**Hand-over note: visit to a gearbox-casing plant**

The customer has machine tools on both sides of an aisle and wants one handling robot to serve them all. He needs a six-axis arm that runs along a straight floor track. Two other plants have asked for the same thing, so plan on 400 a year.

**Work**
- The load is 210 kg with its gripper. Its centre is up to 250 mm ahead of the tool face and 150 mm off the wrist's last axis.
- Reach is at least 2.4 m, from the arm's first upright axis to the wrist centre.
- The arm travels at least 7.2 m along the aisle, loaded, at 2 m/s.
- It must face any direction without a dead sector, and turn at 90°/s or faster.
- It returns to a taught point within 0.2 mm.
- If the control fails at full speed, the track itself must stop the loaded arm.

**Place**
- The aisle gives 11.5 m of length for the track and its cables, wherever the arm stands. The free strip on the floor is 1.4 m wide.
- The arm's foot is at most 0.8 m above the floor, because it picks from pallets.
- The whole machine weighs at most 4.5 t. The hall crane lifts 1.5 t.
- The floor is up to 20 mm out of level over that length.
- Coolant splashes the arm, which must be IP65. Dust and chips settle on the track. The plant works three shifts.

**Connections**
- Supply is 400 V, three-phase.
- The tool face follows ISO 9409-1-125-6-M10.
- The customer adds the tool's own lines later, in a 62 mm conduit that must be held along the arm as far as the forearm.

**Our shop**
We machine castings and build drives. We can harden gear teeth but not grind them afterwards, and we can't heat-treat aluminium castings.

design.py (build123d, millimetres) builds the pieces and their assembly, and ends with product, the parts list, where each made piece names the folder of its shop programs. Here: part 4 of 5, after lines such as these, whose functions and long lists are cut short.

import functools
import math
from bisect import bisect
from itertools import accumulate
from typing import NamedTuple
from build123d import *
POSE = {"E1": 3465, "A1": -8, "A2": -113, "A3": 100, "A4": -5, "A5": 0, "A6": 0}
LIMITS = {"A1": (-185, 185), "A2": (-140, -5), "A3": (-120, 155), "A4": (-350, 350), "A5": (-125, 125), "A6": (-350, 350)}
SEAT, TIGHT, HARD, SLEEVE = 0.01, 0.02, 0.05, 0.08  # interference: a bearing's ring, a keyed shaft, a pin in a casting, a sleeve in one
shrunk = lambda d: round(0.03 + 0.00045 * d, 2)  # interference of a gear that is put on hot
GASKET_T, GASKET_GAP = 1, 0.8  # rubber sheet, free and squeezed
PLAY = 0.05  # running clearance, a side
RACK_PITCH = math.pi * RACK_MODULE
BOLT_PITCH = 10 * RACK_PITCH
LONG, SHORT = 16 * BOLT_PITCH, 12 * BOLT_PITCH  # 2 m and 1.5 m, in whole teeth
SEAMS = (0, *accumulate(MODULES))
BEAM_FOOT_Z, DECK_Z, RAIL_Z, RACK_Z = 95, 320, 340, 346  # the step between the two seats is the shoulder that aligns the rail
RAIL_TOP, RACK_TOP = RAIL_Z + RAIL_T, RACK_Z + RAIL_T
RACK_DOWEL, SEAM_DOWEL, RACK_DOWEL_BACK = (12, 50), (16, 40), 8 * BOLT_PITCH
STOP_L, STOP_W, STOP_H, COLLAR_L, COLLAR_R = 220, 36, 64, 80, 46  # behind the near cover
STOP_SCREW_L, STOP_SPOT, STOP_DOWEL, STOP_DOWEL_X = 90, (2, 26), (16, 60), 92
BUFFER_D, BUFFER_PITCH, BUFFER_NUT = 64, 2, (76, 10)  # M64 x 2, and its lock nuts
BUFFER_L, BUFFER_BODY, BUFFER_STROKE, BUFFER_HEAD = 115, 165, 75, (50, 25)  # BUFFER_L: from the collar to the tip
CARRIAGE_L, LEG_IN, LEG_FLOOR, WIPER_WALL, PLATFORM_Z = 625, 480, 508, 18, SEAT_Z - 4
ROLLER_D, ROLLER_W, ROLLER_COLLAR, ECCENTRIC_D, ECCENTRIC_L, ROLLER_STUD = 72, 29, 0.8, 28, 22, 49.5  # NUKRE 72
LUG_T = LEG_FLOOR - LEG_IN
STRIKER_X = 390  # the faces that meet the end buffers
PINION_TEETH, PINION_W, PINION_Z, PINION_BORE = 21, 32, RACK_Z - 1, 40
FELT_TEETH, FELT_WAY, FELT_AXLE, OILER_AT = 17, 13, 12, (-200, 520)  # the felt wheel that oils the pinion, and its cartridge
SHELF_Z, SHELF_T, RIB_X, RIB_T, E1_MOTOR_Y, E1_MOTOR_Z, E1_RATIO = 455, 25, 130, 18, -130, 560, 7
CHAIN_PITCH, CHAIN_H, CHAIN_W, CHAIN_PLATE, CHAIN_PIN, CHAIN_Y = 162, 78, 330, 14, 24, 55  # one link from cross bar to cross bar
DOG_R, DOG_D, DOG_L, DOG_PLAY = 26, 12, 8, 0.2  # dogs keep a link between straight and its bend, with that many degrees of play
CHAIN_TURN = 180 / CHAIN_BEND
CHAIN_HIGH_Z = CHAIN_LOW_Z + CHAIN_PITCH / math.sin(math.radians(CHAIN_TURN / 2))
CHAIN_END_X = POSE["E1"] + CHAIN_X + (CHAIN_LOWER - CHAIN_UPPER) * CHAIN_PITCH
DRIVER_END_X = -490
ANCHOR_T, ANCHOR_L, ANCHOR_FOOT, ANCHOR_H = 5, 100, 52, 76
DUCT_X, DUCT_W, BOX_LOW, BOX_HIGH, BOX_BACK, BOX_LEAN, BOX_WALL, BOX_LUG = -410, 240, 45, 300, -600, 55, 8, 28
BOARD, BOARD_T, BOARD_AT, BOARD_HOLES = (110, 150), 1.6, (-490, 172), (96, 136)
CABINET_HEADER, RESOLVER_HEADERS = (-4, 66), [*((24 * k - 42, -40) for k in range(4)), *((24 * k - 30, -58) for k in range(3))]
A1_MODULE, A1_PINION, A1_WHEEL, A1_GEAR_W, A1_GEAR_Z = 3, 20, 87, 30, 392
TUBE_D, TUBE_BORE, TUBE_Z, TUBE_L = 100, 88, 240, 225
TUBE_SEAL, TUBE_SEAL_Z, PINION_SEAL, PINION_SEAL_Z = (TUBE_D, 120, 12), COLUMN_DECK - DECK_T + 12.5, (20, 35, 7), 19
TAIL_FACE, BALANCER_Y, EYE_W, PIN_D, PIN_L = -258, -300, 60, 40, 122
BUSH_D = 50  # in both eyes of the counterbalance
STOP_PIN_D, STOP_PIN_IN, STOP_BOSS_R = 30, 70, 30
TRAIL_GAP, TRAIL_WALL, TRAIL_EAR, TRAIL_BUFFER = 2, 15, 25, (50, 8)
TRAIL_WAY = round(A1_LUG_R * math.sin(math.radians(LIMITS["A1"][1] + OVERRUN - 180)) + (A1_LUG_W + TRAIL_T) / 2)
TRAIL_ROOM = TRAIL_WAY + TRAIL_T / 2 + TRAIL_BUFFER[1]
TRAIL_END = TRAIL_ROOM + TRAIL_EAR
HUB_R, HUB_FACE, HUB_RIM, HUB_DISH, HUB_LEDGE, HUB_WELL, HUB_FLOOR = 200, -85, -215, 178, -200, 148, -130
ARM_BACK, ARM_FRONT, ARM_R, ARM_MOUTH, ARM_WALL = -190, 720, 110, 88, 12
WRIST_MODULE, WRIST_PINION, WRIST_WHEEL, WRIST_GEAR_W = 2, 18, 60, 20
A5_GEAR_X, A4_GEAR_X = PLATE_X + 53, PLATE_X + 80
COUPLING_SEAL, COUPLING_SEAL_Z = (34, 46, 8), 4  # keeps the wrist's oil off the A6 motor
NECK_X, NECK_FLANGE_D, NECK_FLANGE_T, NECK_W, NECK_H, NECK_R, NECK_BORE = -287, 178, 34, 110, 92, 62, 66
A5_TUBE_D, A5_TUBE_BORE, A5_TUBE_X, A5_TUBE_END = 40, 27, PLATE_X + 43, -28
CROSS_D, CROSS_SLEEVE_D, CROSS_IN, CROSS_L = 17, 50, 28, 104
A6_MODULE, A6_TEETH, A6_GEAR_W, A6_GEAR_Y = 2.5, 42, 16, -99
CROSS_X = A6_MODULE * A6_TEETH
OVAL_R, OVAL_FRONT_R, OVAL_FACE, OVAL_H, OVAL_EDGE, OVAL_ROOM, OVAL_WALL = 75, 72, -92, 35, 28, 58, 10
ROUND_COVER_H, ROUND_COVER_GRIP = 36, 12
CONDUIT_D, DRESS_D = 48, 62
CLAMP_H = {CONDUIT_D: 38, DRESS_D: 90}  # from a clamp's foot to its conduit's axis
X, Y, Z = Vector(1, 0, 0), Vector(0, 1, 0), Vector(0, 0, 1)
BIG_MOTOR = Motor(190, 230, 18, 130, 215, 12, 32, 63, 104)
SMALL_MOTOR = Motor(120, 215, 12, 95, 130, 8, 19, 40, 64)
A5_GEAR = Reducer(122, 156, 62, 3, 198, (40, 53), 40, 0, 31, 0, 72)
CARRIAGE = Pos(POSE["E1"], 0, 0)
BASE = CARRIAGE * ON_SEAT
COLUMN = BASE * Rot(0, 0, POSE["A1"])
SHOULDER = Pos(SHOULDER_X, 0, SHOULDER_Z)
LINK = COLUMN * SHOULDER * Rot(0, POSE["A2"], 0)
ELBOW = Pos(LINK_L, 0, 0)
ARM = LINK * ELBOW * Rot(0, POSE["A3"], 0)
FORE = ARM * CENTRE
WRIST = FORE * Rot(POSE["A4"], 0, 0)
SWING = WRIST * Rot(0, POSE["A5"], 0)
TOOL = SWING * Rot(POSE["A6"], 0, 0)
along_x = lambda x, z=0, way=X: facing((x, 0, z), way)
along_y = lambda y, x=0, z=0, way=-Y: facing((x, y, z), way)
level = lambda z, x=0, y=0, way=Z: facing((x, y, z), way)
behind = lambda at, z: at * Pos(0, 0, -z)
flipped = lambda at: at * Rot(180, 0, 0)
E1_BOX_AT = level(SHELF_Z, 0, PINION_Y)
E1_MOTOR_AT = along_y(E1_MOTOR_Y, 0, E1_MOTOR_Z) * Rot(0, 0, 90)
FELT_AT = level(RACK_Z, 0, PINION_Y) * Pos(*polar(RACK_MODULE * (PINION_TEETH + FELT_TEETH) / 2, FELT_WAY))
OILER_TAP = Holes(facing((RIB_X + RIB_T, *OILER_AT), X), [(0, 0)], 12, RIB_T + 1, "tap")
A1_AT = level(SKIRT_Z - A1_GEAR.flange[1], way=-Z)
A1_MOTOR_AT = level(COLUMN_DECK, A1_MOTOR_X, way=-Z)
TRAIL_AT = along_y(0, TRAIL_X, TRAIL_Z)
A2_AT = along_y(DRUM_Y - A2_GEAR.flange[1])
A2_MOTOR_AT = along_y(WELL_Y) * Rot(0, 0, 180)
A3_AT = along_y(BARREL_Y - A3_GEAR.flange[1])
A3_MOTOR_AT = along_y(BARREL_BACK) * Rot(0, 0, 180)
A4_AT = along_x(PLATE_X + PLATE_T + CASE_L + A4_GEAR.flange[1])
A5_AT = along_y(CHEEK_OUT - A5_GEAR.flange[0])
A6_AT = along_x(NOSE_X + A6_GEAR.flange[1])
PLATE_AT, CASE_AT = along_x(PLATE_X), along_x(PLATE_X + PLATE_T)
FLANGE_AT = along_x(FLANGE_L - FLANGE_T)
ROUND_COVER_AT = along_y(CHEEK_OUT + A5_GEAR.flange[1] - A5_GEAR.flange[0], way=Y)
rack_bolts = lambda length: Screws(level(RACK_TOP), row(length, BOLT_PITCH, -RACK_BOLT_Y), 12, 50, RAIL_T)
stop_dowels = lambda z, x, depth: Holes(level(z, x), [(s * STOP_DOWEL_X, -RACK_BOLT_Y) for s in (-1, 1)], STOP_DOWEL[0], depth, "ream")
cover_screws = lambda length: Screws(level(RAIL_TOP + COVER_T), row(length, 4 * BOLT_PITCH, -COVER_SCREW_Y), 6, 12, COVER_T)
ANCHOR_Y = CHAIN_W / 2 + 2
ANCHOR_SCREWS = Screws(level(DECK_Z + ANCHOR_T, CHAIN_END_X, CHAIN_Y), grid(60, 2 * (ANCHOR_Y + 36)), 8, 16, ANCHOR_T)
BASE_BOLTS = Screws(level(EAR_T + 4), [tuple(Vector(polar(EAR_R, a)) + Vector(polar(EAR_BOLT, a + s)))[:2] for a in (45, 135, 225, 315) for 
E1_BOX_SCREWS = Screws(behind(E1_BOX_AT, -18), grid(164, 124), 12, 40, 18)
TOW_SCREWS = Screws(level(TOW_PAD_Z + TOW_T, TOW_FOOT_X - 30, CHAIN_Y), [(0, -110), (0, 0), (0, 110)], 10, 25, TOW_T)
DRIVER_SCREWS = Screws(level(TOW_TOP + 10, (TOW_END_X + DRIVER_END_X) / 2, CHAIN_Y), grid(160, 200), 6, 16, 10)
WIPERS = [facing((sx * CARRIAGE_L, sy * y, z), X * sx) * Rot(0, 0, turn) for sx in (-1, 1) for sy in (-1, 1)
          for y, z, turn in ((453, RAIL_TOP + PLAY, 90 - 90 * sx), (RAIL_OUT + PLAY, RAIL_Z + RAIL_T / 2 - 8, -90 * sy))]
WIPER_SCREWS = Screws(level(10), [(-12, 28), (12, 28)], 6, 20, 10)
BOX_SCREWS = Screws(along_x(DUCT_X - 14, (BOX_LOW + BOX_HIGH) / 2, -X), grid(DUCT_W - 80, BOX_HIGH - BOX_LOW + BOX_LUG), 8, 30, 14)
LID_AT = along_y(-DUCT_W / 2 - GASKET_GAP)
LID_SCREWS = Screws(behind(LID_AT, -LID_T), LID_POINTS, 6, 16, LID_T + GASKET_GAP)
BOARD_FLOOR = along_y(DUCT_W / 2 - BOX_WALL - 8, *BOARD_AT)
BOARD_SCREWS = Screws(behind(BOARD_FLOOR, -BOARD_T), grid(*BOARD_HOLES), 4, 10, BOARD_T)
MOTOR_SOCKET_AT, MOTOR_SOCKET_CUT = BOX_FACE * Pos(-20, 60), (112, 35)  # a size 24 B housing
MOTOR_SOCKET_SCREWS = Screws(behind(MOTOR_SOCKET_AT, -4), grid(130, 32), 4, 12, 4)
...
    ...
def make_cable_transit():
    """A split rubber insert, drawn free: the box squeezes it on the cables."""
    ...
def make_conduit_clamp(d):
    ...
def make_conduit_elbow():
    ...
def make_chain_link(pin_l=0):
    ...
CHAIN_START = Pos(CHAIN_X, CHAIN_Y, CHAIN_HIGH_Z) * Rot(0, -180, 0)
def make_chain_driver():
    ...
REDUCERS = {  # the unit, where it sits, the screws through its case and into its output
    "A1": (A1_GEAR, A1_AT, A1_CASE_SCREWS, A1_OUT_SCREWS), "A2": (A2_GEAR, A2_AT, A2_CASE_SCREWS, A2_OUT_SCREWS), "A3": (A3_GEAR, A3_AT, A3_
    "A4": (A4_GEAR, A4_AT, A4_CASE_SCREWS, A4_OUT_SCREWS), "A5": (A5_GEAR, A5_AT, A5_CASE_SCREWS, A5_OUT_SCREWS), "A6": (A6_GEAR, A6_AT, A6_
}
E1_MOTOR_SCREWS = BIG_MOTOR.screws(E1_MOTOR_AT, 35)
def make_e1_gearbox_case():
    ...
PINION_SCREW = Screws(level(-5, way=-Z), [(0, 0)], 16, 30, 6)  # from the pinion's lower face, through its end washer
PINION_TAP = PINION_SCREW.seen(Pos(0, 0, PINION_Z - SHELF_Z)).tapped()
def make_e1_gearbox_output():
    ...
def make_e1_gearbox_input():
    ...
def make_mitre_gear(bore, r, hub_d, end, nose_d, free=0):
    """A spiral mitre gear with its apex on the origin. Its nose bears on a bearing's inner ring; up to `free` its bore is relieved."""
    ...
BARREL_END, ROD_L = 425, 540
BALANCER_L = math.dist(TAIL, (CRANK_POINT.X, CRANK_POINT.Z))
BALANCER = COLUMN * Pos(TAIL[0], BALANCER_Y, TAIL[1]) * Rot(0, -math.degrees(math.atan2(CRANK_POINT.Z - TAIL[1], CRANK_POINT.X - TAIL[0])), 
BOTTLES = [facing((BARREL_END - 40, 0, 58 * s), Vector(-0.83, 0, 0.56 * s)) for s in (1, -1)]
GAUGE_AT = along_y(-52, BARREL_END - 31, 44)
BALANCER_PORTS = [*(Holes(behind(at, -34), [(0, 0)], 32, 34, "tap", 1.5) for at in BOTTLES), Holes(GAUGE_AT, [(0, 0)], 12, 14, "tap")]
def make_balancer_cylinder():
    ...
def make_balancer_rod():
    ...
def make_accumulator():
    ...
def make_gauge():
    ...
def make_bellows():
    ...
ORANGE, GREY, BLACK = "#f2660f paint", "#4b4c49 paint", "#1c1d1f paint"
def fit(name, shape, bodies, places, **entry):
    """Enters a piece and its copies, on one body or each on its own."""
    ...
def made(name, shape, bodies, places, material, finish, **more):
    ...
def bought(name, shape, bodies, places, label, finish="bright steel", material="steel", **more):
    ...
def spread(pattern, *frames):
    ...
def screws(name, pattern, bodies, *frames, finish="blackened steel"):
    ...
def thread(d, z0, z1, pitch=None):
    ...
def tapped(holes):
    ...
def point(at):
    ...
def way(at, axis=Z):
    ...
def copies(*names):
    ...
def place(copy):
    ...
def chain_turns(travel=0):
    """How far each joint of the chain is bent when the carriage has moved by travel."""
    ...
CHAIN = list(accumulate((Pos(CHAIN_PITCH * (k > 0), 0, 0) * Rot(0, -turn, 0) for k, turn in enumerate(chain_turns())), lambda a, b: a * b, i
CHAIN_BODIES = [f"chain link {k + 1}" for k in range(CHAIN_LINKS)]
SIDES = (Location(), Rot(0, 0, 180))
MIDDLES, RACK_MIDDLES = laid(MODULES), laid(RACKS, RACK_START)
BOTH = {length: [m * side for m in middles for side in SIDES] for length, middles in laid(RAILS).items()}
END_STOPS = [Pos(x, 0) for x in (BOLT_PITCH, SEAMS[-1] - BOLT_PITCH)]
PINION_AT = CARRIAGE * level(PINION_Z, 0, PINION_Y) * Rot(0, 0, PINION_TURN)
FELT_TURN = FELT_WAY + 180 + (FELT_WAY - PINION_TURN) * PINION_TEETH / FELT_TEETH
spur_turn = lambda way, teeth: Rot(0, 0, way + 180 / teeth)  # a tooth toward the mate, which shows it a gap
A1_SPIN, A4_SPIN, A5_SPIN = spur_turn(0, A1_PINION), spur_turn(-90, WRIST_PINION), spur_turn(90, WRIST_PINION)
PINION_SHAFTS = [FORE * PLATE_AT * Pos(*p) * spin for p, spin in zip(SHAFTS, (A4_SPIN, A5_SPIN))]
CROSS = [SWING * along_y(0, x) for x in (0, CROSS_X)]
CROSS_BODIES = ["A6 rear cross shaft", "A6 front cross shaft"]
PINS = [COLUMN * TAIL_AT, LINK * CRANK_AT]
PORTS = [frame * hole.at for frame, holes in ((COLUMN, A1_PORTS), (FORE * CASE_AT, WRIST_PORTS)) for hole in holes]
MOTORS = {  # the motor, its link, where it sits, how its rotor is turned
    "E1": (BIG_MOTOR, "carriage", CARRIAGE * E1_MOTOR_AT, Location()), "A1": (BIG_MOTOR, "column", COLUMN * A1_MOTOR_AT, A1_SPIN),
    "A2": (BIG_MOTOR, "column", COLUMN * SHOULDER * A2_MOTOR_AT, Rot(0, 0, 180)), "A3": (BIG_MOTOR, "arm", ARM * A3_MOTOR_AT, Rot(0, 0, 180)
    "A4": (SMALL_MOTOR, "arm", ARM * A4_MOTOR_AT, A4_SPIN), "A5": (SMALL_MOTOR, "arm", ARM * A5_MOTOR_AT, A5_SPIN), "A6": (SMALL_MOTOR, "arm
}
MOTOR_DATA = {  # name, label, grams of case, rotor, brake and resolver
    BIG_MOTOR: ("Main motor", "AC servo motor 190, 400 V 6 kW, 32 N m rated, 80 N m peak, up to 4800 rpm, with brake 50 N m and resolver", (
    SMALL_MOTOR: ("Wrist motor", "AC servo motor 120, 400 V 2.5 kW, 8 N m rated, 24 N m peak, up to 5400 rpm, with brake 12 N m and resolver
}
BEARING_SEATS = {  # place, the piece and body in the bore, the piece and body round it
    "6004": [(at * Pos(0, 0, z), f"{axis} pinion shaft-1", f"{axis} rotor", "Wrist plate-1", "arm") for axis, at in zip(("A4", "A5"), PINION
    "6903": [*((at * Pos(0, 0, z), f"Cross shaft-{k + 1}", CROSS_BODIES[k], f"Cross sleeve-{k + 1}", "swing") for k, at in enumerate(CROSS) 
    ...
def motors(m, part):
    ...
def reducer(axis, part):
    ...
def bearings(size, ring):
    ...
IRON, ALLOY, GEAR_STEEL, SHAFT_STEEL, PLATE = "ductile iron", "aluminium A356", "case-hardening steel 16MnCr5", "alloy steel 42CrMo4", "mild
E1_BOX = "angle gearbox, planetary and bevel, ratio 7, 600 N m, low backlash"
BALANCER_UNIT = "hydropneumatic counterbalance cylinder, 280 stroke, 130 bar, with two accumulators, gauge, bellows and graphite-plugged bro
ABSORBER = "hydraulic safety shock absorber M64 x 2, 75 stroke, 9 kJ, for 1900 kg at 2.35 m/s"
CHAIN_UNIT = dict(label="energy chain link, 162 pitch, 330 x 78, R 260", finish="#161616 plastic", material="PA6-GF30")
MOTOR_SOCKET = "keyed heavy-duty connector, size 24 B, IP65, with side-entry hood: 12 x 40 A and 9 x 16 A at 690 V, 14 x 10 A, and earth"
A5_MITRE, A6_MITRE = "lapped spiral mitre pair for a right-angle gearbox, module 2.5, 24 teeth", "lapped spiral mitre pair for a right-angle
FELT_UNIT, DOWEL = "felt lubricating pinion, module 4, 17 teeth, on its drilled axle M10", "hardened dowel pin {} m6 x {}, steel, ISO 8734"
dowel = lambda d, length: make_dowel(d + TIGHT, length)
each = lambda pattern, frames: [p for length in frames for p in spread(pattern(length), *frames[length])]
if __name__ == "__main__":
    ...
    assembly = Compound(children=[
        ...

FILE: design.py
        *fit("Rack bolt", make_hexagon_bolt(12, 50), "track", each(rack_bolts, RACK_MIDDLES), bought="ISO4017 M12x50", finish="zinc steel"),  # Rack bolt
        *bought("Rack dowel", dowel(*RACK_DOWEL), "track", [flipped(p) for p in each(lambda n: rack_cuts(n)[1], RACK_MIDDLES)], DOWEL.format(*RACK_DOWEL)),  # Rack dowel
        *made("Long rail cover", make_rail_cover(LONG), "track", BOTH[LONG], "aluminium 6063-T6", "aluminium"),  # Long rail cover
        *made("Short rail cover", make_rail_cover(SHORT), "track", BOTH[SHORT], "aluminium 6063-T6", "aluminium"),  # Short rail cover
        *fit("Cover screw", make_cap_screw(6, 12), "track", each(cover_screws, BOTH), bought="ISO4762 M6x12", finish="zinc steel"),  # Cover screw
        *made("End stop", make_end_stop(), "track", END_STOPS, IRON, GREY),  # End stop
        *fit("End stop screw", make_hexagon_bolt(12, STOP_SCREW_L), "track", spread(STOP_SCREWS, *END_STOPS), bought=f"ISO4017 M12x{STOP_SCREW_L}", finish="blackened steel"),  # End stop screw
        *bought("End stop dowel", dowel(*STOP_DOWEL), "track", [flipped(p) for p in spread(stop_dowels(RACK_Z + STOP_DOWEL[1] / 2, 0, 0), *END_STOPS)], DOWEL.format(*STOP_DOWEL)),  # End stop dowel
        *bought("End buffer", make_rail_buffer(), "track", [p * at for p, at in zip(END_STOPS, COLLAR_FACES)], ABSORBER, "blackened steel", grams=3700, threads=thread(BUFFER_D, BUFFER_NOSE, BUFFER_NOSE - BUFFER_BODY, BUFFER_PITCH)),  # End buffer
        *bought("Buffer nut", make_ring(BUFFER_D, *BUFFER_NUT), "track", [p * at for p in END_STOPS for at in COLLAR_FACES], "round lock nut M64 x 2, 76 x 10", "blackened steel", threads=tapped(BUFFER_NUT_THREAD)),  # Buffer nut
        *made("Chain anchor", make_chain_anchor(), "track", [level(DECK_Z, CHAIN_END_X, CHAIN_Y) * side * Pos(0, ANCHOR_Y) for side in SIDES], PLATE, BLACK),  # Chain anchor
        *screws("Chain anchor screw", ANCHOR_SCREWS, "track", Location()),  # Chain anchor screw
        *bought("Chain bar link", make_chain_link(), CHAIN_BODIES[:-1], CHAIN[:-1], **CHAIN_UNIT, grams=940),  # Chain bar link
        *bought("Chain end link", make_chain_link(ANCHOR_T + 4), CHAIN_BODIES[-1], CHAIN[-1], **CHAIN_UNIT, grams=960),  # Chain end link
        *made("Carriage", make_carriage(), "carriage", CARRIAGE, IRON, ORANGE),  # Carriage
        *bought("Cam roller", make_cam_roller(), "carriage", [CARRIAGE * p for p in ROLLERS], "cam follower NUKRE 72 with eccentric stud", grams=1100, threads=thread(24, ROLLER_STUD - 25, ROLLER_STUD, 1.5)),  # Cam roller
        *fit("Roller nut", make_nut(24), "carriage", [CARRIAGE * behind(p, -LUG_T) for p in ROLLERS], bought="ISO4032 M24x1.5", finish="blackened steel"),  # Roller nut
        *bought("Rail wiper", make_wiper(), "carriage", [CARRIAGE * p for p in WIPERS], "oiled felt rail wiper 44 x 40 in a holder", "#d9d2bd plastic", "PA6"),  # Rail wiper
        *screws("Wiper screw", WIPER_SCREWS, "carriage", *[CARRIAGE * p for p in WIPERS], finish="zinc steel"),  # Wiper screw
        *bought("Zeroing pin", dowel(8, 50), "carriage", CARRIAGE * behind(ZERO_PIN_AT, 24), DOWEL.format(8, 50)),  # Zeroing pin
        *bought("Felt wheel axle", make_felt_axle(), "carriage", CARRIAGE * FELT_AT, FELT_UNIT, threads=thread(10, FELT_SEAT, FELT_SEAT + 14)),  # Felt wheel axle
        *bought("Felt wheel", make_felt_wheel(), "felt wheel", CARRIAGE * FELT_AT * spur_turn(FELT_TURN, FELT_TEETH), FELT_UNIT, "#d9d2bd felt", "felt"),  # Felt wheel
        *bought("Oiler", make_oiler(), "carriage", CARRIAGE * OILER_TAP.at, "gas-driven single-point lubricator, 125 cm3, on a holder M12 with hose outlet", "white plastic", "PA6", grams=260, threads=thread(12, 0, -16)),  # Oiler
        *bought("E1 gearbox case", make_e1_gearbox_case(), "carriage", CARRIAGE * E1_BOX_AT, E1_BOX, BLACK, grams=17000, threads=tapped(E1_MOTOR_SCREWS.seen(E1_BOX_AT.inverse()).tapped())),  # E1 gearbox case
        *bought("E1 gearbox output", make_e1_gearbox_output(), "E1 pinion", PINION_AT * Pos(0, 0, SHELF_Z - PINION_Z), E1_BOX, grams=4000, threads=tapped(PINION_TAP)),  # E1 gearbox output
        *bought("E1 gearbox input", make_e1_gearbox_input(), "E1 rotor", CARRIAGE * E1_MOTOR_AT, E1_BOX, grams=900),  # E1 gearbox input
        *made("E1 pinion", make_gear("E1 pinion"), "E1 pinion", PINION_AT, GEAR_STEEL, "bright steel"),  # E1 pinion
        *bought("Pinion washer", make_ring(17.5, 56, 5), "E1 pinion", behind(PINION_AT, 5), "washer ISO 7094 M16, 17.5 x 56 x 5", "zinc steel"),  # Pinion washer
        *fit("Pinion screw, thread lock", make_hexagon_bolt(16, PINION_SCREW.length), "E1 pinion", spread(PINION_SCREW, PINION_AT), bought="ISO4017 M16x30", finish="zinc steel"),  # Pinion screw, thread lock
        *screws("E1 gearbox screw", E1_BOX_SCREWS, "carriage", CARRIAGE),  # E1 gearbox screw
        *screws("E1 motor screw", E1_MOTOR_SCREWS, "carriage", CARRIAGE),  # E1 motor screw
        *made("Tow bracket", make_tow_bracket(), "carriage", CARRIAGE, PLATE, BLACK),  # Tow bracket
        *screws("Tow screw, thread lock", TOW_SCREWS, "carriage", CARRIAGE),  # Tow screw, thread lock
        *bought("Chain driver", make_chain_driver(), "carriage", CARRIAGE * CHAIN_START, "energy chain end bracket 330 x 78", "#161616 plastic", "PA6-GF30"),  # Chain driver
        *screws("Chain driver screw", DRIVER_SCREWS, "carriage", CARRIAGE),  # Chain driver screw
        *motors(BIG_MOTOR, "case"),  # Main motor case
        *motors(BIG_MOTOR, "rotor"),  # Main motor rotor
        *motors(BIG_MOTOR, "brake"),  # Main motor brake
        *motors(BIG_MOTOR, "resolver"),  # Main motor resolver
        *motors(SMALL_MOTOR, "case"),  # Wrist motor case
        *motors(SMALL_MOTOR, "rotor"),  # Wrist motor rotor
        *motors(SMALL_MOTOR, "brake"),  # Wrist motor brake
        *motors(SMALL_MOTOR, "resolver"),  # Wrist motor resolver
        *made("Base frame", make_base_frame(), "carriage", BASE, IRON, BLACK),  # Base frame
        *made("Stop bar", make_stop_bar(), "carriage", BASE * TRAIL_AT, SHAFT_STEEL, "blackened steel"),  # Stop bar

        *made("Trailing stop", make_trailing_stop(), "trailing stop", BASE * TRAIL_AT, "steel C45", "blackened steel"),  # Trailing stop
        *bought("A1 buffer", make_ring(STOP_PIN_D - 0.4, *TRAIL_BUFFER), "carriage", [BASE * behind(at, TRAIL_ROOM) for at in (TRAIL_AT, flipped(TRAIL_AT))], "polyurethane buffer ring 50 x 8 for a 30 bar", "black plastic", "TPU"),  # A1 buffer
        *bought("Base pin", make_base_pin(False), "carriage", BASE * DOWELS.places()[0], "locating pin 20 x 50, cylindrical, hardened"),  # Base pin
        *bought("Diamond pin", make_base_pin(True), "carriage", BASE * DOWELS.places()[1] * Rot(0, 0, 45), "locating pin 20 x 50, diamond, hardened"),  # Diamond pin
        *fit("Base washer", make_ring(25, 44, 4), "carriage", [BASE * behind(p, 4) for p in BASE_BOLTS.places()], bought="ISO7089 M24", finish="zinc steel"),  # Base washer
        *fit("Base bolt", make_hexagon_bolt(24, BASE_BOLTS.length), "carriage", spread(BASE_BOLTS, BASE), bought=f"ISO4017 M24x{BASE_BOLTS.length}", finish="zinc steel"),  # Base bolt
        *made("Connector box", make_connector_box(), "carriage", BASE, ALLOY, "#2c2d31 paint"),  # Connector box
        *screws("Box screw", BOX_SCREWS, "carriage", BASE),  # Box screw
        *made("Lid gasket", make_gasket(lid_gasket_outline(), LID_SCREWS), "carriage", BASE * behind(LID_AT, GASKET_T), "rubber NBR", "black rubber"),  # Lid gasket
        *made("Box lid", make_box_lid(), "carriage", BASE * LID_AT, "aluminium 5052-H32", "#2c2d31 paint"),  # Box lid
        *screws("Lid screw", LID_SCREWS, "carriage", BASE, finish="zinc steel"),  # Lid screw
        *made("Resolver board", make_resolver_board(), "carriage", BASE * BOARD_FLOOR, "FR4", "green plastic"),  # Resolver board
        *screws("Board screw", BOARD_SCREWS, "carriage", BASE, finish="zinc steel"),  # Board screw
        *bought("Data socket", make_socket(), "carriage", spread(DATA_SOCKET, BASE), "keyed circular panel socket M32 x 1.5, IP67", "aluminium", "brass", grams=180, threads=thread(32, 0, -12, 1.5)),  # Data socket
        *bought("Motor socket", make_motor_socket(), "carriage", BASE * MOTOR_SOCKET_AT, MOTOR_SOCKET, "#77797c paint", "aluminium", grams=900),  # Motor socket
        *screws("Socket screw", MOTOR_SOCKET_SCREWS, "carriage", BASE, finish="zinc steel"),  # Socket screw
        *bought("Cable transit", make_cable_transit(), "carriage", BASE, "split rubber cable entry insert for seven cables, IP65", "black rubber", "rubber EPDM"),  # Cable transit
        *bought("Earth lug", make_earth_lug(), ["track", "carriage"], EARTHS := [BEAM_EARTH, BASE * BOX_EARTH], "bare ring terminal 16 mm2, M8", "zinc steel", "copper"),  # Earth lug
        *screws("Earth screw, thread lock", EARTH_SCREW, ["track", "carriage"], *EARTHS, finish="zinc steel"),  # Earth screw, thread lock
        *reducer("A1", "case"),  # A1 reducer case
        *reducer("A1", "carrier"),  # A1 reducer carrier
        *reducer("A1", "input"),  # A1 reducer input
        *screws("A1 case screw", A1_CASE_SCREWS, "column", COLUMN, finish=ORANGE),  # A1 case screw
        *screws("A1 output screw", A1_OUT_SCREWS, "carriage", BASE),  # A1 output screw
        *made("A1 centre gear", make_gear("A1 centre gear"), "A1 input", COLUMN * level(A1_GEAR_Z) * Rot(0, 0, 180), GEAR_STEEL, "bright steel"),  # A1 centre gear
        *made("A1 pinion", make_gear("A1 pinion"), "A1 rotor", MOTORS["A1"][2] * A1_SPIN * Pos(0, 0, BIG_MOTOR.shaft_l - A1_GEAR_W), GEAR_STEEL, "bright steel"),  # A1 pinion
        *made("A1 cable tube", make_turned("A1 cable tube"), "carriage", BASE * level(TUBE_Z), "steel C45", "blackened steel"),  # A1 cable tube
        *bought("A1 tube seal", make_shaft_seal(*TUBE_SEAL), "column", COLUMN * level(TUBE_SEAL_Z, way=-Z), "rotary shaft seal 100 x 120 x 12, type A, nbr", "black rubber", "rubber NBR"),  # A1 tube seal
        *made("Rotating column", make_rotating_column(), "column", COLUMN, IRON, ORANGE),  # Rotating column
        *screws("A1 motor screw", BIG_MOTOR.screws(A1_MOTOR_AT, 35), "column", COLUMN),  # A1 motor screw
        *screws("A2 motor screw", BIG_MOTOR.screws(A2_MOTOR_AT, 35), "column", COLUMN * SHOULDER),  # A2 motor screw
        *reducer("A2", "case"),  # A2 reducer case
        *reducer("A2", "carrier"),  # A2 reducer carrier
        *reducer("A2", "input"),  # A2 reducer input
        *screws("A2 case screw", A2_CASE_SCREWS, "column", COLUMN * SHOULDER),  # A2 case screw
        *screws("A2 output screw", A2_OUT_SCREWS, "link arm", LINK),  # A2 output screw
        *made("Stop pin", make_stop_pin(), ["column"] * 2 + ["arm"] * 2, BUFFERS := [COLUMN * p for p in A2_BUFFERS] + [ARM * p for p in A3_BUFFERS], SHAFT_STEEL, "bright steel"),  # Stop pin
        *bought("Stop buffer", make_stop_buffer(), ["column"] * 2 + ["arm"] * 2, BUFFERS, "polyurethane buffer cap 40 x 36 for a 30 pin", "white plastic", "TPU"),  # Stop buffer
        *bought("Taper plug", make_taper_plug(), ["column"] * 2 + ["arm"] * 2, [behind(p, 0.4) for p in PORTS], "taper screw plug DIN906 M16x1.5, steel, hexagon socket 8", ORANGE, threads=thread(16, 0, -10, 1.5)),  # Taper plug
        *made("Link arm", make_link_arm(), "link arm", LINK, IRON, ORANGE),  # Link arm
        *made("Hub cover", make_hub_cover(), "link arm", LINK * along_y(HUB_LEDGE), "aluminium 5052-H32", ORANGE),  # Hub cover
        *screws("Hub cover screw", HUB_SCREWS, "link arm", LINK, finish="zinc steel"),  # Hub cover screw
        *bought("Balancer cylinder", make_balancer_cylinder(), "balancer", BALANCER, BALANCER_UNIT, BLACK, grams=17000, threads=[t for port in BALANCER_PORTS for t in tapped(port)]),  # Balancer cylinder
        *bought("Balancer rod", make_balancer_rod(), "balancer rod", BALANCER * Pos(BALANCER_L, 0, 0), BALANCER_UNIT, "chrome", grams=7000),  # Balancer rod
        *bought("Balancer accumulator", make_accumulator(), "balancer", [BALANCER * p for p in BOTTLES], BALANCER_UNIT, BLACK, grams=4000, threads=thread(32, 4, 34, 1.5)),  # Balancer accumulator
        *bought("Balancer gauge", make_gauge(), "balancer", BALANCER * GAUGE_AT, BALANCER_UNIT, "white paint", grams=200, threads=thread(12, 0, -10)),  # Balancer gauge
        *bought("Balancer bellows", make_bellows(), "balancer", BALANCER * along_x(BARREL_END), BALANCER_UNIT, "black rubber", "rubber", grams=200),  # Balancer bellows
        *bought("Balancer bush", make_ring(PIN_D + 2 * PLAY, BUSH_D + TIGHT, EYE_W), ["balancer", "balancer rod"], [BALANCER * along_y(EYE_W / 2, x) for x in (0, BALANCER_L)], BALANCER_UNIT, "bronze", "phosphor bronze"),  # Balancer bush
        *made("Tail pin", make_balancer_pin(TAIL_PIN), "column", PINS[0], SHAFT_STEEL, "bright steel"),  # Tail pin
        *made("Crank pin", make_balancer_pin(CRANK_PIN), "link arm", PINS[1], SHAFT_STEEL, "bright steel"),  # Crank pin
        *made("Keeper plate", make_keeper_plate(), ["column", "link arm"], PINS, PLATE, BLACK),  # Keeper plate
        *screws("Pin screw, thread lock", PIN_SCREWS, ["column"] * 2 + ["link arm"] * 2, *PINS, finish="zinc steel"),  # Pin screw, thread lock
        *screws("Keeper screw, thread lock", KEEPER_SCREWS, "link arm", PINS[1], finish="zinc steel"),  # Keeper screw, thread lock
        *made("Clamp shelf", make_clamp_shelf(), "column", COLUMN, PLATE, BLACK),  # Clamp shelf
        *screws("Shelf screw, thread lock", SHELF_SCREWS, "column", COLUMN, finish="zinc steel"),  # Shelf screw, thread lock
        *bought("Harness clamp", make_conduit_clamp(CONDUIT_D), "column", COLUMN * SHELF_CLAMPS[0][1], "conduit holder NW 48", "black plastic", "PA6"),  # Harness clamp
        *screws("Harness clamp screw", CLAMP_SCREWS(CONDUIT_D), "column", COLUMN * SHELF_CLAMPS[0][1]),  # Harness clamp screw
        *bought("Dress clamp", make_conduit_clamp(DRESS_D), ON := ["column", "link arm", "link arm", "arm"], CLAMPS := [COLUMN * SHELF_CLAMPS[1][1], *(LINK * p for p in LINK_CLAMPS), ARM * ARM_CLAMP], "conduit holder NW 62", "black plastic", "PA6"),  # Dress clamp
        *screws("Dress clamp screw", CLAMP_SCREWS(DRESS_D), [b for b in ON for _ in "ab"], *CLAMPS),  # Dress clamp screw
        *reducer("A3", "case"),  # A3 reducer case
        *reducer("A3", "carrier"),  # A3 reducer carrier
        *reducer("A3", "input"),  # A3 reducer input
        *screws("A3 case screw", A3_CASE_SCREWS, "arm", ARM, finish=ORANGE),  # A3 case screw
        *screws("A3 output screw", A3_OUT_SCREWS, "link arm", LINK * ELBOW, finish=ORANGE),  # A3 output screw
        *made("Arm housing", make_arm_housing(), "arm", ARM, ALLOY, ORANGE),  # Arm housing
        *bought("Conduit elbow", make_conduit_elbow(), "arm", ARM * INLET_AT, "flanged conduit elbow NW 48", "black plastic", "PA6"),  # Conduit elbow
        *bought("Cable grommet", make_ring(27, 32.4, 16), "arm", ARM * behind(OUTLET_AT, 17), "rubber cable grommet 32 x 27 x 16", "black rubber", "rubber EPDM"),  # Cable grommet
        *screws("Elbow screw", INLET_SCREWS, "arm", ARM),  # Elbow screw
        *screws("A3 motor screw", BIG_MOTOR.screws(A3_MOTOR_AT, 40), "arm", ARM),  # A3 motor screw
        *screws("Wrist motor screw", SMALL_MOTOR.screws(Location(), 30), "arm", *(MOTORS[a][2] for a in ("A4", "A5", "A6"))),  # Wrist motor screw
        *made("Drive shaft", make_drive_shaft(), ["A4 rotor", "A5 rotor"], [behind(p, ARM_FRONT - DRIVE_SHAFT_X) for p in PINION_SHAFTS], "structural steel S355", "blackened steel"),  # Drive shaft
        *made("A4 pinion shaft", make_pinion_shaft(A4_GEAR_X), "A4 rotor", PINION_SHAFTS[0], SHAFT_STEEL, "bright steel"),  # A4 pinion shaft
        *made("A5 pinion shaft", make_pinion_shaft(A5_GEAR_X), "A5 rotor", PINION_SHAFTS[1], SHAFT_STEEL, "bright steel"),  # A5 pinion shaft
        *bought("Parallel key", make_key(), ["A4 rotor", "A5 rotor"], [p * Plane((6, 0, KEY_Z), Z, X).location for p in PINION_SHAFTS], "parallel key DIN6885 A 6 x 6 x 20, steel C45", material="steel C45"),  # Parallel key
        *made("Wrist plate", make_wrist_plate(), "arm", FORE * PLATE_AT, "aluminium 6061-T6", ORANGE),  # Wrist plate
        *bought("Pinion shaft seal", make_shaft_seal(*PINION_SEAL), "arm", [behind(p, -PINION_SEAL_Z) for p in PINION_SHAFTS], "rotary shaft seal 20 x 35 x 7, type A, fkm", "black rubber", "rubber FKM"),  # Pinion shaft seal
        *made("Wrist gear case", make_wrist_gear_case(), "arm", FORE * CASE_AT, "aluminium 6061-T6", ORANGE),  # Wrist gear case
        *made("A4 gear", make_gear("A4 gear"), "A4 input", FORE * along_x(A4_GEAR_X) * Rot(0, 0, 90), GEAR_STEEL, "bright steel"),  # A4 gear
        *made("A5 gear", make_gear("A5 gear"), "A5 tube", FORE * along_x(A5_GEAR_X) * Rot(0, 0, 90), GEAR_STEEL, "bright steel"),  # A5 gear
        *made("A5 tube", make_turned("A5 tube"), "A5 tube", FORE * along_x(A5_TUBE_X), SHAFT_STEEL, "bright steel"),  # A5 tube
        *made("A6 shaft", make_turned("A6 shaft"), "A6 rotor", FORE * along_x(A6_SHAFT_X), SHAFT_STEEL, "bright steel"),  # A6 shaft
        *made("A6 coupling", make_turned("A6 coupling"), "A6 rotor", FORE * along_x(A6_SHAFT_X - 34), SHAFT_STEEL, "bright steel"),  # A6 coupling
        *bought("Coupling seal", make_shaft_seal(*COUPLING_SEAL), "arm", FORE * behind(PLATE_AT, -COUPLING_SEAL_Z), "rotary shaft seal 34 x 46 x 8, type A, fkm", "black rubber", "rubber FKM"),  # Coupling seal
        *reducer("A4", "case"),  # A4 reducer case
        *reducer("A4", "carrier"),  # A4 reducer carrier
        *reducer("A4", "input"),  # A4 reducer input
        *screws("A4 case screw", A4_CASE_SCREWS, "arm", FORE),  # A4 case screw
        *screws("A4 output screw", A4_OUT_SCREWS, "wrist", WRIST, finish=ORANGE),  # A4 output screw
        *made("Wrist neck", make_wrist_neck(), "wrist", WRIST, IRON, ORANGE),  # Wrist neck
        *made("Neck sleeve", make_turned("Neck sleeve"), "wrist", WRIST * along_x(SLEEVE_X), "steel C45", "bright steel"),  # Neck sleeve
        *bought("Neck seal", make_shaft_seal(CROSS_SLEEVE_D, 65, 8), "wrist", WRIST * along_y(13 - NECK_W / 2, way=Y), "rotary shaft seal 50 x 65 x 8, type A, nbr", "black rubber", "rubber NBR"),  # Neck seal
        *bought("A5 long mitre gear", make_mitre_gear(GEARS["A5 gear"].bore, 30, 48, A5_HUB_END, 43, 36), "A5 tube", FORE * along_x(0, 0, -X), A5_MITRE),  # A5 long mitre gear
        *bought("A5 short mitre gear", make_mitre_gear(A5_GEAR.in_d + TIGHT - shrunk(A5_GEAR.in_d), 30, 48, 45, 43), "A5 input", WRIST * along_y(0, way=Y), A5_MITRE),  # A5 short mitre gear
        *bought("A6 mitre gear", make_mitre_gear(SMALL_BORE, 18, 25, CROSS_IN, 21), ["A6 rotor", *CROSS_BODIES, "A6 input"], [FORE * along_x(0, 0, -X), *CROSS, SWING * along_x(CROSS_X)], A6_MITRE),  # A6 mitre gear
        *made("Swing housing", make_swing_housing(), "swing", SWING, ALLOY, ORANGE),  # Swing housing
        *reducer("A5", "case"),  # A5 reducer case
        *reducer("A5", "carrier"),  # A5 reducer carrier
        *reducer("A5", "input"),  # A5 reducer input
        *screws("A5 output screw", A5_OUT_SCREWS, "wrist", WRIST),  # A5 output screw
        *fit("Cover O-ring", make_o_ring(A5_GEAR.body_d, CORD), "swing", SWING * behind(ROUND_COVER_AT, -CORD_ROOM[1] / 2), bought=f"ORING {A5_GEAR.body_d}x{CORD}", finish="black rubber", material="rubber NBR"),  # Cover O-ring
        *made("Round cover", make_round_cover(), "swing", SWING * ROUND_COVER_AT, ALLOY, ORANGE),  # Round cover
        *screws("A5 case screw", A5_CASE_SCREWS, "swing", SWING, finish=ORANGE),  # A5 case screw
        *made("Cross sleeve", make_turned("Cross sleeve"), "swing", [behind(p, -CROSS_IN) for p in CROSS], "steel C45", "bright steel"),  # Cross sleeve
        *made("Cross shaft", make_turned("Cross shaft"), CROSS_BODIES, [behind(p, -12) for p in CROSS], SHAFT_STEEL, "bright steel"),  # Cross shaft
        *made("A6 gear", make_gear("A6 gear"), CROSS_BODIES, [behind(p, A6_GEAR_Y) * turn for p, turn in zip(CROSS, (Location(), spur_turn(180, A6_TEETH)))], GEAR_STEEL, "bright steel"),  # A6 gear
        *made("Oval gasket", make_gasket(oval_gasket_outline(), OVAL_SCREWS), "swing", SWING * behind(OVAL_AT, GASKET_T), "rubber NBR", "black rubber"),  # Oval gasket
        *made("Oval cover", make_oval_cover(), "swing", SWING * OVAL_AT, ALLOY, ORANGE),  # Oval cover
        *screws("Oval cover screw", OVAL_SCREWS, "swing", SWING, finish=ORANGE),  # Oval cover screw
        *bought("Oil plug", make_plug(), "swing", [SWING * behind(ROUND_COVER_AT, -ROUND_COVER_H), SWING * behind(OVAL_AT, -OVAL_H)], "screw plug DIN908 M16x1.5 with magnet and copper ring", ORANGE, threads=thread(16, 0, -10.5, 1.5)),  # Oil plug
        *reducer("A6", "case"),  # A6 reducer case
        *reducer("A6", "carrier"),  # A6 reducer carrier
        *reducer("A6", "input"),  # A6 reducer input
        *screws("A6 case screw", A6_CASE_SCREWS, "swing", SWING),  # A6 case screw
        *made("Tool flange", make_tool_flange(), "flange", TOOL * FLANGE_AT, SHAFT_STEEL, "blackened steel"),  # Tool flange
        *screws("Flange screw", A6_OUT_SCREWS, "flange", TOOL),  # Flange screw
        *bearings("6004", "inner"),  # Bearing 6004 inner ring
        *bearings("6004", "outer"),  # Bearing 6004 outer ring
        *bearings("6903", "inner"),  # Bearing 6903 inner ring
        *bearings("6903", "outer"),  # Bearing 6903 outer ring
        *bearings("61808", "inner"),  # Bearing 61808 inner ring
        *bearings("61808", "outer"),  # Bearing 61808 outer ring
        *bearings("61910", "inner"),  # Bearing 61910 inner ring
        *bearings("61910", "outer"),  # Bearing 61910 outer ring
    ])

    # ------------------------------------------------------------ motion
    def hinge(name, on, moves, at, axis=Z, **more):
        return {"name": name, "type": "hinge", "on": on, "moves": moves, "at": point(at), "axis": way(at, axis), **more}

    def axis_joint(name, on, moves, at, axis):
        return hinge(name, on, moves, at, axis, range=[v - POSE[name] for v in LIMITS[name]])

    def shaft(name, on, at, axis=Z):
        return hinge(name, on, name, at, axis)

    def geared(follows, drive, ratio, a, b, **more):
        return {"follows": follows, "drive": drive, "ratio": ratio, "between": [a, b], **more}

    REACH = BOLT_PITCH + COLLAR_L / 2 + BUFFER_L + STRIKER_X
    TRAVEL = [REACH - POSE["E1"], SEAMS[-1] - REACH - POSE["E1"]]
    INPUTS = {"A1": "A1 input", "A2": "A2 rotor", "A3": "A3 rotor", "A4": "A4 input", "A5": "A5 input", "A6": "A6 input"}
    joints = [
        {"name": "E1", "type": "slide", "on": "track", "moves": "carriage", "at": [POSE["E1"], 0, RAIL_TOP], "axis": [1, 0, 0], "range": TRAVEL},
        axis_joint("A1", "carriage", "column", COLUMN * A1_AT, -Z), axis_joint("A2", "column", "link arm", LINK * A2_AT, -Z), axis_joint("A3", "link arm", "arm", ARM * A3_AT, -Z),
        axis_joint("A4", "arm", "wrist", FORE * A4_AT, Z), axis_joint("A5", "wrist", "swing", WRIST * A5_AT, -Z), axis_joint("A6", "swing", "flange", SWING * A6_AT, Z),
        shaft("E1 pinion", "carriage", PINION_AT), shaft("felt wheel", "carriage", CARRIAGE * FELT_AT), *(shaft(f"{axis} rotor", link, at) for axis, (_, link, at, _) in MOTORS.items()),
        shaft("A1 input", "column", COLUMN * A1_AT), shaft("A4 input", "arm", FORE * A4_AT), shaft("A5 tube", "arm", FORE * along_x(A5_TUBE_X)), shaft("A5 input", "wrist", WRIST * A5_AT),
        *(shaft(name, "swing", at) for name, at in zip(CROSS_BODIES, CROSS)), shaft("A6 input", "swing", SWING * A6_AT),
        {"name": "trailing stop", "type": "slide", "on": "carriage", "moves": "trailing stop", "at": point(BASE * TRAIL_AT), "axis": way(BASE * TRAIL_AT), "range": [-TRAIL_WAY, TRAIL_WAY]},
        hinge("balancer swing", "column", "balancer", BALANCER, Y),
        {"name": "balancer stroke", "type": "slide", "on": "balancer", "moves": "balancer rod", "at": point(BALANCER * along_x(BARREL_END)), "axis": way(BALANCER, X)},
        *(hinge(name, on, name, at, -Y, range=[-turn - DOG_PLAY, CHAIN_TURN - turn + DOG_PLAY], limp=True) for name, on, at, turn in zip(CHAIN_BODIES, ["carriage", *CHAIN_BODIES], CHAIN, chain_turns())),
    ]
    # Through them A4 also turns the A5 and A6 trains, and A5 the A6 train, which the controller makes up for; each couple follows one axis
    couples = [
        geared("E1 pinion", "E1", -360 / (RACK_PITCH * PINION_TEETH), "E1 pinion-1", "Long rack-1"),
        geared("felt wheel", "E1 pinion", -PINION_TEETH / FELT_TEETH, "Felt wheel-1", "E1 pinion-1"),
        geared("E1 rotor", "E1 pinion", E1_RATIO, "E1 gearbox input-1", "E1 gearbox output-1", unit=True),
        *(geared(body, axis, -REDUCERS[axis][0].ratio, f"{axis} reducer input-1", f"{axis} reducer {'case' if axis == 'A5' else 'carrier'}-1", unit=True) for axis, body in INPUTS.items()),
        geared("A1 rotor", "A1 input", -A1_WHEEL / A1_PINION, "A1 pinion-1", "A1 centre gear-1"),
        geared("A4 rotor", "A4 input", -WRIST_WHEEL / WRIST_PINION, "A4 pinion shaft-1", "A4 gear-1"),
        geared("A5 tube", "A5 input", -1, "A5 long mitre gear-1", "A5 short mitre gear-1", unit=True),
        geared("A5 rotor", "A5 tube", -WRIST_WHEEL / WRIST_PINION, "A5 pinion shaft-1", "A5 gear-1"),
        geared(CROSS_BODIES[1], "A6 input", -1, "A6 mitre gear-3", "A6 mitre gear-4", unit=True),
        geared(CROSS_BODIES[0], CROSS_BODIES[1], -1, "A6 gear-1", "A6 gear-2"),
        geared("A6 rotor", CROSS_BODIES[0], 1, "A6 mitre gear-1", "A6 mitre gear-2", unit=True),
    ]
    # Rated and peak are the motors' 32 and 80, or 8 and 24 N m, through the gearing: at 95 % on E1, and 80 % or less on the arm.
    # The counterbalance pulls with 27 to 33 kN, and takes up to 6.5 kN m off A2. A6's motor turns with A5 as well as with A4
    RATINGS = {"E1": (5070, 12000, 2350), "A1": (6500, 15000, 105), "A2": (7600, 15000, 95), "A3": (6400, 12000, 114), "A4": (1400, 3500, 136), "A5": (1400, 3500, 129), "A6": (800, 2000, 206)}
    drives = [{"joint": axis, "by": [f"{MOTOR_DATA[m][0]} {part}-{k + 1}" for part in ("case", "rotor")], **dict(zip(("rated", "peak", "speed"), RATINGS[axis])), "brake": True, **({"with": "A4"} if axis in ("A5", "A6") else {})}
              for m in MOTOR_DATA for k, axis in enumerate(a for a in MOTORS if MOTORS[a][0] == m)]

    # ------------------------------------------------------------ what holds together without screws
    FOOT_COPIES = copies("End foot", "Joint foot")
    ROTOR = {drive["joint"]: drive["by"][1] for drive in drives}
    keyed = [*((ROTOR[axis], f"{axis} reducer input-1") for axis in ("A2", "A3")), (ROTOR["E1"], "E1 gearbox input-1"), ("Drive shaft-1", ROTOR["A4"]), ("Drive shaft-2", ROTOR["A5"]), ("A6 coupling-1", ROTOR["A6"])]
    # Gears are shrunk on hot. Seals and rubber parts press by their own oversize; the shaft seals and the bellows are drawn as they sit
    beam_at = lambda x: copies("Long beam", "Short beam")[bisect(SEAMS, x) - 1]
    pressed = [
        *((pin, beam_at(place(pin).position.X - back)) for pin in copies("Seam dowel") for back in (0, SEAM_DOWEL[1])),
        *(pair for pin, bar in zip(copies("Rack dowel", "End stop dowel"), copies("Long rack", "Short rack") + sorted(2 * copies("End stop"))) for pair in ((pin, bar), (pin, beam_at(place(pin).position.X)))),
        *((pin, "Carriage-1") for pin in copies("Base pin", "Diamond pin", "Zeroing pin")), ("E1 pinion-1", "E1 gearbox output-1"), ("Cable transit-1", "Connector box-1"),
        ("A1 pinion-1", ROTOR["A1"]), ("A1 centre gear-1", "A1 reducer input-1"), ("A1 cable tube-1", "A1 reducer carrier-1"), ("A1 tube seal-1", "Rotating column-1"),
        ("Tail pin-1", "Rotating column-1"), ("Balancer bellows-1", "Balancer cylinder-1"), ("Cable grommet-1", "Arm housing-1"), *zip(copies("Stop buffer"), copies("Stop pin")),
        *((ring, "Stop bar-1") for ring in copies("A1 buffer")), *zip(copies("Balancer bush"), copies("Balancer cylinder", "Balancer rod")),
        *zip(copies("Drive shaft"), copies("A4 pinion shaft", "A5 pinion shaft")), *((seal, "Wrist plate-1") for seal in copies("Pinion shaft seal", "Coupling seal")), ("Neck seal-1", "Wrist neck-1"),
        ("A4 gear-1", "A4 reducer input-1"), ("A5 gear-1", "A5 tube-1"), ("A5 long mitre gear-1", "A5 tube-1"), ("A5 short mitre gear-1", "A5 reducer input-1"), ("Neck sleeve-1", "Wrist neck-1"),
        ("A6 coupling-1", "A6 shaft-1"), ("A6 mitre gear-1", "A6 shaft-1"), ("A6 mitre gear-4", "A6 reducer input-1"),
        *(pair for k in (1, 2) for pair in ((f"A6 mitre gear-{k + 1}", f"Cross shaft-{k}"), (f"A6 gear-{k}", f"Cross shaft-{k}"), (f"Cross sleeve-{k}", "Swing housing-1"))),
        *((f"Bearing {size} {ring} ring-{k + 1}", seat[i]) for size, seats in BEARING_SEATS.items() for k, seat in enumerate(seats) for ring, i in (("inner", 1), ("outer", 3))),
    ]
    glued = [*zip(copies("Stop pin"), ["Rotating column-1"] * 2 + ["Arm housing-1"] * 2), ("Stop bar-1", "Base frame-1"), *((anchor, FOOT_COPIES[k // 4]) for k, anchor in enumerate(copies("Floor anchor")))]
    # The flanges of motors, reducers, wrist plate and gear case close metal to metal on flange sealant, and screws that reach an oil room get thread sealant; neither is drawn

    # ------------------------------------------------------------ cables
    # Supply: the cabinet, not drawn, has the mains fuses. It gives each motor three phases from a 600 V link and 24 V, 2 A for its brake, through the motor cable in the chain.
    #   E1, A1, A2, A3: 25 A rated and 62 A peak from a 64 A channel each, on 4 x 4 mm2 and a brake pair. A4, A5, A6: 7 A and 21 A from a 32 A channel each, on 4 x 1.5 mm2 and a brake pair.
    #   The motor cable ends at the motor socket; from there E1, A1 and A2 have their own leads, and A3 to A6 share the trunk in the conduit.
    # Feedback: each resolver and winding sensor has a lead to the resolver board in the connector box, which takes 24 V, fused at 0.5 A, through the data cable and the data socket.
    # Earth: each motor by its lead's fourth core; the cabinet's 16 mm2 conductor lands on the beam's earth screw, and goes on through the chain to the one on the connector box.
    # Stop: two channels in the cabinet open the drives' contactors and the brakes' 24 V. The robot works behind a fence, whose gate is in that circuit.
    # No tool is fitted, so the dress pack is drawn empty, from the column to the clamp on the arm
    def cable(d, finish, *legs):
        """Legs are (body, frame, point and direction, ...)."""
        return {"d": d, "finish": finish, "through": [[on, point(frame * Pos(p[:3])), way(frame, Vector(p[3:]).normalized())] for on, frame, *points in legs for p in points]}

    def plug(axis, side, rear=False):
        m, link, at, _ = MOTORS[axis]
        z, out = -0.78 * m.length + 45 * (not rear), -1 if rear else 1
        return link, at, (m.side / 2 + 9, 20 * side, z + 30 * out, 0, 0, -out), (m.side / 2 + 9, 20 * side, z, 0, 0, -out)

    def in_chain(y):
        return [*((name, at, (CHAIN_PITCH / 2, y, 0, -1, 0, 0)) for name, at in list(zip(CHAIN_BODIES, CHAIN))[::-1]), ("carriage", CARRIAGE, (DRIVER_END_X - 60, CHAIN_Y + y, CHAIN_HIGH_Z, 1, 0, 0))]

    def in_clamp(on, at, d, end=25):
        return on, at, *((x, 0, CLAMP_H[d], 1, 0, 0) for x in (-25, end))

    def on_board(x, y):
        return "carriage", BASE * BOARD_FLOOR, (x, y, BOARD_T + 7, 0, 0, 1)

    def out_of_box(hole):
        y, z, d = TRANSIT_HOLES[hole]
        start = HEADERS[hole[0]] if d == RESOLVER_LEAD else ("carriage", BASE * MOTOR_SOCKET_AT, (y + 20, 0, -14, 0, 0, -1))
        return start, ("carriage", BASE, (DUCT_X - 18, y, z, 1, 0, 0), (DUCT_X + 4, y, z, 1, 0, 0))

    def up_the_tube(hole, x, y):
        return *out_of_box(hole), ("carriage", BASE, (-130, y, TRANSIT_HOLES[hole][1] - 15, 1, 0, 0), (x, y, 230, 0, 0, 1), (x, y, 440, 0, 0, 1))

    POWER, SIGNAL, EARTH, HOSE = "#e8731a plastic", "#2f8f46 plastic", "#b9c42a plastic", "black plastic"
    HEADERS = {axis: on_board(x + 6, y) for axis, (x, y) in zip(MOTORS, RESOLVER_HEADERS)}
    ON_DATA_SOCKET, CONDUIT_MOUTH = BASE * DATA_SOCKET.places()[0], (-434, -254, 473, 0, -1, -0.15)

    cables = [
        cable(MOTOR_CABLE, "black rubber", *in_chain(85), ("carriage", CARRIAGE, (-390, 400, 860, 0.3, 1, -0.15)), ("carriage", BASE * MOTOR_SOCKET_AT, *((x - HOOD[0] / 2, 0, HOOD[2] - 36, 1, 0, 0) for x in (-60, -25)))),
        cable(DATA_CABLE, "black rubber", *in_chain(0), ("carriage", CARRIAGE, (-345, 400, 885, 0.5, 1, 0), (-30, 655, 912, 1, 0, 0)), ("carriage", ON_DATA_SOCKET, (0, 0, 40, 0, 0, -1), (0, 0, 14, 0, 0, -1))),
        cable(EARTH_CABLE, EARTH, ("track", BEAM_EARTH, (23, 0, 3.8, 1, 0, 0)), *in_chain(-25), ("carriage", CARRIAGE, (-325, 380, 885, 0.5, 1, 0)), ("carriage", BASE * BOX_EARTH, (80, 0, 8, -1, 0, 0), (23, 0, 3.8, -1, 0, 0))),
        cable(6, "clear plastic", ("carriage", CARRIAGE * OILER_TAP.at, (*OILER_NIPPLE, 0, -1, 0)), ("carriage", CARRIAGE, (158, -218, 418, -0.6, -0.3, -1)), ("carriage", CARRIAGE * FELT_AT, (*FELT_NIPPLE, -1, 0, 0))),  # the oil hose
        cable(5, SIGNAL, on_board(CABINET_HEADER[0] + 4, CABINET_HEADER[1]), ("carriage", ON_DATA_SOCKET, (0, 0, -12, 0, 0, 1))),
        *(cable(5, SIGNAL, HEADERS[axis], ("carriage", BASE, (DUCT_X - 30, *TRANSIT_HOLES["trunk"][:2], 1, 0, 0))) for axis in ("A3", "A4", "A5", "A6")),
        *(lead for d, finish, side in ((BIG_LEAD, POWER, 1), (RESOLVER_LEAD, SIGNAL, -1)) for lead in (
            cable(d, finish, *out_of_box(("E1", d)), ("carriage", BASE, (-270, -20 * side, 85, 1, 0, -0.5)), plug("E1", side, True)),
            cable(d, "black rubber", *up_the_tube(("A1", d), -24, 4 - 10 * side), plug("A1", side)),
            cable(d, "black rubber", *up_the_tube(("A2", d), 10 + 10 * side, 24), ("column", COLUMN, (20 + 10 * side, 60, 570, 0.1, 0.7, 1), (120, 170, 655 + 20 * side, 1, 0.5, 0.2)), plug("A2", side)))),
        cable(TRUNK, "black rubber", *up_the_tube("trunk", 8, -18), ("column", COLUMN, (-20, -85, 535, -0.5, -1, 0.2), (-140, -128, 545, -1, 0, 0), (-310, -135, 520, -1, 0, -0.3), CONDUIT_MOUTH)),
        cable(CONDUIT_D, HOSE, ("column", COLUMN, CONDUIT_MOUTH, (-280, -398, 466, 1, 0, 0)), in_clamp("column", COLUMN * SHELF_CLAMPS[0][1], CONDUIT_D),
              ("link arm", LINK, (-20, -300, 15, 1, 0.25, -0.3), (200, -262, 0, 1, 0, 0), (900, -268, 0, 1, 0, 0), (1080, -256, 0, 1, 0, 0)),
              ("arm", ARM, (-40, -270, 150, 0, 0.45, 0.9), (20, -126, 225, 0.6, 0.8, -0.2)), ("arm", ARM * INLET_AT, (-60, 0, 42, 1, 0, 0), (-24, 0, 42, 1, 0, 0))),
        cable(DRESS_D, HOSE, ("column", COLUMN, (-330, 90, 495, -1, -0.3, 0), (-505, -90, 505, -0.1, -1, 0), (-505, -280, 510, 0.05, -1, 0), (-300, -478, 515, 1, 0, 0)), in_clamp("column", COLUMN * SHELF_CLAMPS[1][1], DRESS_D),
              ("link arm", LINK, (-60, -472, 57, 0.6, 0, -0.8)), *(in_clamp("link arm", LINK * at, DRESS_D) for at in LINK_CLAMPS),
              ("arm", ARM, (-110, -320, 195, 0, 0.75, 0.65)), in_clamp("arm", ARM * ARM_CLAMP, DRESS_D, 130)),
        *(lead for big, small, side in ((BIG_LEAD, SMALL_LEAD, 1), (RESOLVER_LEAD, RESOLVER_LEAD, -1)) for inlet in [("arm", ARM * INLET_AT, (0, 7 * side, 20, 0, 0, -1), (0, 7 * side, -80, 0, 0, -1))]
          for back in [(inlet, ("arm", ARM, (150, -10, -60 + 8 * side, -1, 0.2, 0), (-95, -5, -46 + 6 * side, -1, 0, 0)), ("arm", ARM * OUTLET_AT, *((0, -5 * side, z, 0, 0, 1) for z in (-12, 15))))] for lead in (
            cable(big, "black rubber", *back, plug("A3", side)), cable(small, "black rubber", *back, ("arm", ARM, (-215, 125, -5, -0.8, -0.1, 0.8)), plug("A4", side)),
            cable(small, "black rubber", *back, ("arm", ARM, (-215, 125, -77, -0.8, -0.1, -0.8)), plug("A5", side)),
            cable(small, POWER if side > 0 else SIGNAL, inlet, ("arm", ARM, (350, 10, -41 + 20 * side, 1, 0.8, 0)), plug("A6", side, True)))),
    ]

    # ------------------------------------------------------------ order of assembly
    def put(items, at=Location(), travel=None, axis=Z):
        items = [items] if isinstance(items, str) else items
        return {"put": items, **({"from": way(at, axis), "travel": travel} if travel else {})}

    def each_way(items, travel, axis=Z):
        """Screws, nuts and pins go in along their own axes: one step for each direction."""
        ways = {}
        for item in copies(items) if isinstance(items, str) else items:
            ways.setdefault(tuple(round(v, 3) + 0 for v in way(place(item), axis)), []).append(item)
        return [put(same, place(same[0]), travel, axis) for same in ways.values()]

    def from_below(name):
        """In under the beam's edge, clear of the foot, and along to the seam."""
        ways = {}
        for item in copies(name):
            ways.setdefault(point(place(item))[1] > 0, {}).setdefault(round(point(place(item))[2]), []).append(item)
        return [{"put": same, "path": [way(place(same[0]), 300 * Z), [0, 0, BEAM_FOOT_Z / 2 - z], [0, 300 if far else -300, 0]]} for far, rows in ways.items() for z, same in rows.items()]

    def group(name, first, *steps):
        return {"group": name, "steps": [put(first), *steps]}

    motor = lambda axis: [ROTOR[axis].replace("rotor", part) for part in ("case", "rotor", "brake", "resolver")]
    gearing = lambda axis: [f"{axis} reducer {part}-1" for part in ("case", "carrier", "input")]
    bearing = lambda size, *ks: [f"Bearing {size} {ring} ring-{k}" for k in ks for ring in ("inner", "outer")]
    FLOOR, WRIST_SCREWS, ROLLER_COPIES = Location(), copies("Wrist motor screw"), copies("Cam roller")
    order = [
        put(FOOT_COPIES), *each_way("Floor anchor", 60), *each_way("Levelling stud", 200), *each_way("Jam nut", 130), *each_way("Levelling nut", 130, -Z),
        *(put(beam, FLOOR, 120) for beam in copies("Long beam", "Short beam")), *from_below("Seam dowel"), *from_below("Seam bolt"), *from_below("Seam nut"), *each_way("Lock nut", 220), *each_way("Eye bolt", 40),
        put(copies("Long rail", "Short rail"), FLOOR, 60), *each_way("Rail bolt", 70),
        put(copies("Long rack", "Short rack"), FLOOR, 60), *each_way("Rack dowel", 70, -Z), *each_way("Rack bolt", 70), put(copies("Long rail cover", "Short rail cover"), FLOOR, 60), *each_way("Cover screw", 150),
        group("carriage", "Carriage-1", *each_way(ROLLER_COPIES[:8], 90, -Z), *({"put": [roller], "path": [[0, 0, ROLLER_STUD + 2], [0, math.copysign(120, place(roller).position.Y), 0]]} for roller in ROLLER_COPIES[8:]),
              *each_way("Roller nut", 40), *each_way("Rail wiper", 30), *each_way("Wiper screw", 30), *each_way("Zeroing pin", 40), put(copies("Base pin", "Diamond pin"), Location(), 40),
              put(copies("Felt wheel axle", "Felt wheel"), FLOOR, 60, -Z), *each_way("Oiler", 30)),
        put("@carriage", FLOOR, POSE["E1"] + CARRIAGE_L + 100, -X),
        *(step for k in (1, 2) for step in (
            group(f"end stop {k}", f"End stop-{k}", *each_way([f"End buffer-{k}"], 160), *each_way(copies("Buffer nut")[2 * k - 2:2 * k], 120)), put(f"@end stop {k}", FLOOR, 140))),
        *each_way("End stop screw", 110), *each_way("End stop dowel", 110, -Z),
        group("E1 drive", [f"E1 gearbox {part}-1" for part in ("case", "output", "input")], put("E1 pinion-1", FLOOR, 50, -Z), put("Pinion washer-1", FLOOR, 20, -Z), *each_way("Pinion screw, thread lock", 40),
              put(motor("E1"), MOTORS["E1"][2], 90, -Z), *each_way("E1 motor screw", 300)),
        put("@E1 drive", FLOOR, 400), *each_way("E1 gearbox screw", 260),
        put("Tow bracket-1", FLOOR, 40), *each_way("Tow screw, thread lock", 40), put("Chain driver-1", FLOOR, 40), *each_way("Chain driver screw", 90),
        *each_way("Chain anchor", 20), *each_way("Chain anchor screw", 90), *({"put": [link], "in_place": "opened"} for link in copies("Chain bar link", "Chain end link")),
        group("A1 gearing", gearing("A1"), put("A1 centre gear-1", FLOOR, 50), put("A1 cable tube-1", FLOOR, 220)),
        group("base frame", "Base frame-1", put([*copies("A1 buffer"), "Trailing stop-1"], FLOOR, 70), *each_way("Stop bar", 2 * TRAIL_END + 10)),
        group("base", "Rotating column-1", put("A1 tube seal-1", FLOOR, 180, -Z), put("@A1 gearing", FLOOR, 220, -Z), *each_way("A1 case screw", 70), put("@base frame", FLOOR, 120, -Z), *each_way("A1 output screw", 230),
              *each_way(copies("Taper plug")[:2], 30), group("box", "Connector box-1", put("Cable transit-1", BASE, 30, X)), put("@box", BASE, 40, -X), *each_way("Box screw", 200), *each_way("Resolver board", 250), *each_way("Board screw", 250),
              *each_way("Data socket", 30), *each_way("Motor socket", 30), *each_way("Socket screw", 30), *each_way("Lid gasket", 20), *each_way("Box lid", 20), *each_way("Lid screw", 30)),
        put("@base", FLOOR, 60), *each_way("Base washer", 40), *each_way("Base bolt", 100), *each_way("Earth lug", 20), *each_way("Earth screw, thread lock", 30),
        group("A1 motor", motor("A1"), put("A1 pinion-1", FLOOR, 50, -Z)), put("@A1 motor", FLOOR, 480), *each_way("A1 motor screw", 300),
        put(gearing("A2"), COLUMN, 160, -Y), *each_way("A2 case screw", 70), put(motor("A2"), COLUMN, 90, Y), *each_way("A2 motor screw", 300),
        *each_way(copies("Stop pin")[:2], 90), *each_way(copies("Stop buffer")[:2], 50),
        put("Link arm-1", COLUMN, 80, -Y), *each_way("A2 output screw", 320), {"put": ["Hub cover-1"], "path": [way(COLUMN, -25 * Y), way(LINK, -190 * Y - 30 * X)]}, *each_way("Hub cover screw", 200),
        put(copies(*(f"Balancer {part}" for part in ("cylinder", "rod", "accumulator", "gauge", "bellows", "bush"))), BALANCER, 200, Vector(-1, 0, -0.15).normalized()), *each_way(copies("Tail pin", "Crank pin"), 140), *each_way("Keeper plate", 20), *each_way("Pin screw, thread lock", 30), *each_way("Keeper screw, thread lock", 30),
        group("arm", "Arm housing-1", *each_way("Cable grommet", 25), put(gearing("A3"), ARM, 240, -Y), *each_way("A3 case screw", 60), put(motor("A3"), ARM, 90, Y), *each_way("A3 motor screw", 300),
              *each_way(copies("Stop pin")[2:], 90), *each_way(copies("Stop buffer")[2:], 50)),
        put("@arm", ARM, 80, Y), *each_way("A3 output screw", 220),
        group("A5 tube", "A5 tube-1", put(bearing("6903", 5), FORE, 20, X), put("A5 long mitre gear-1", FORE, 50, X), put(bearing("61808", 2), FORE, 420, -X), put("Neck sleeve-1", FORE, 420, -X)),
        group("A6 shaft", "A6 shaft-1", put("A6 mitre gear-1", FORE, 30, X)),
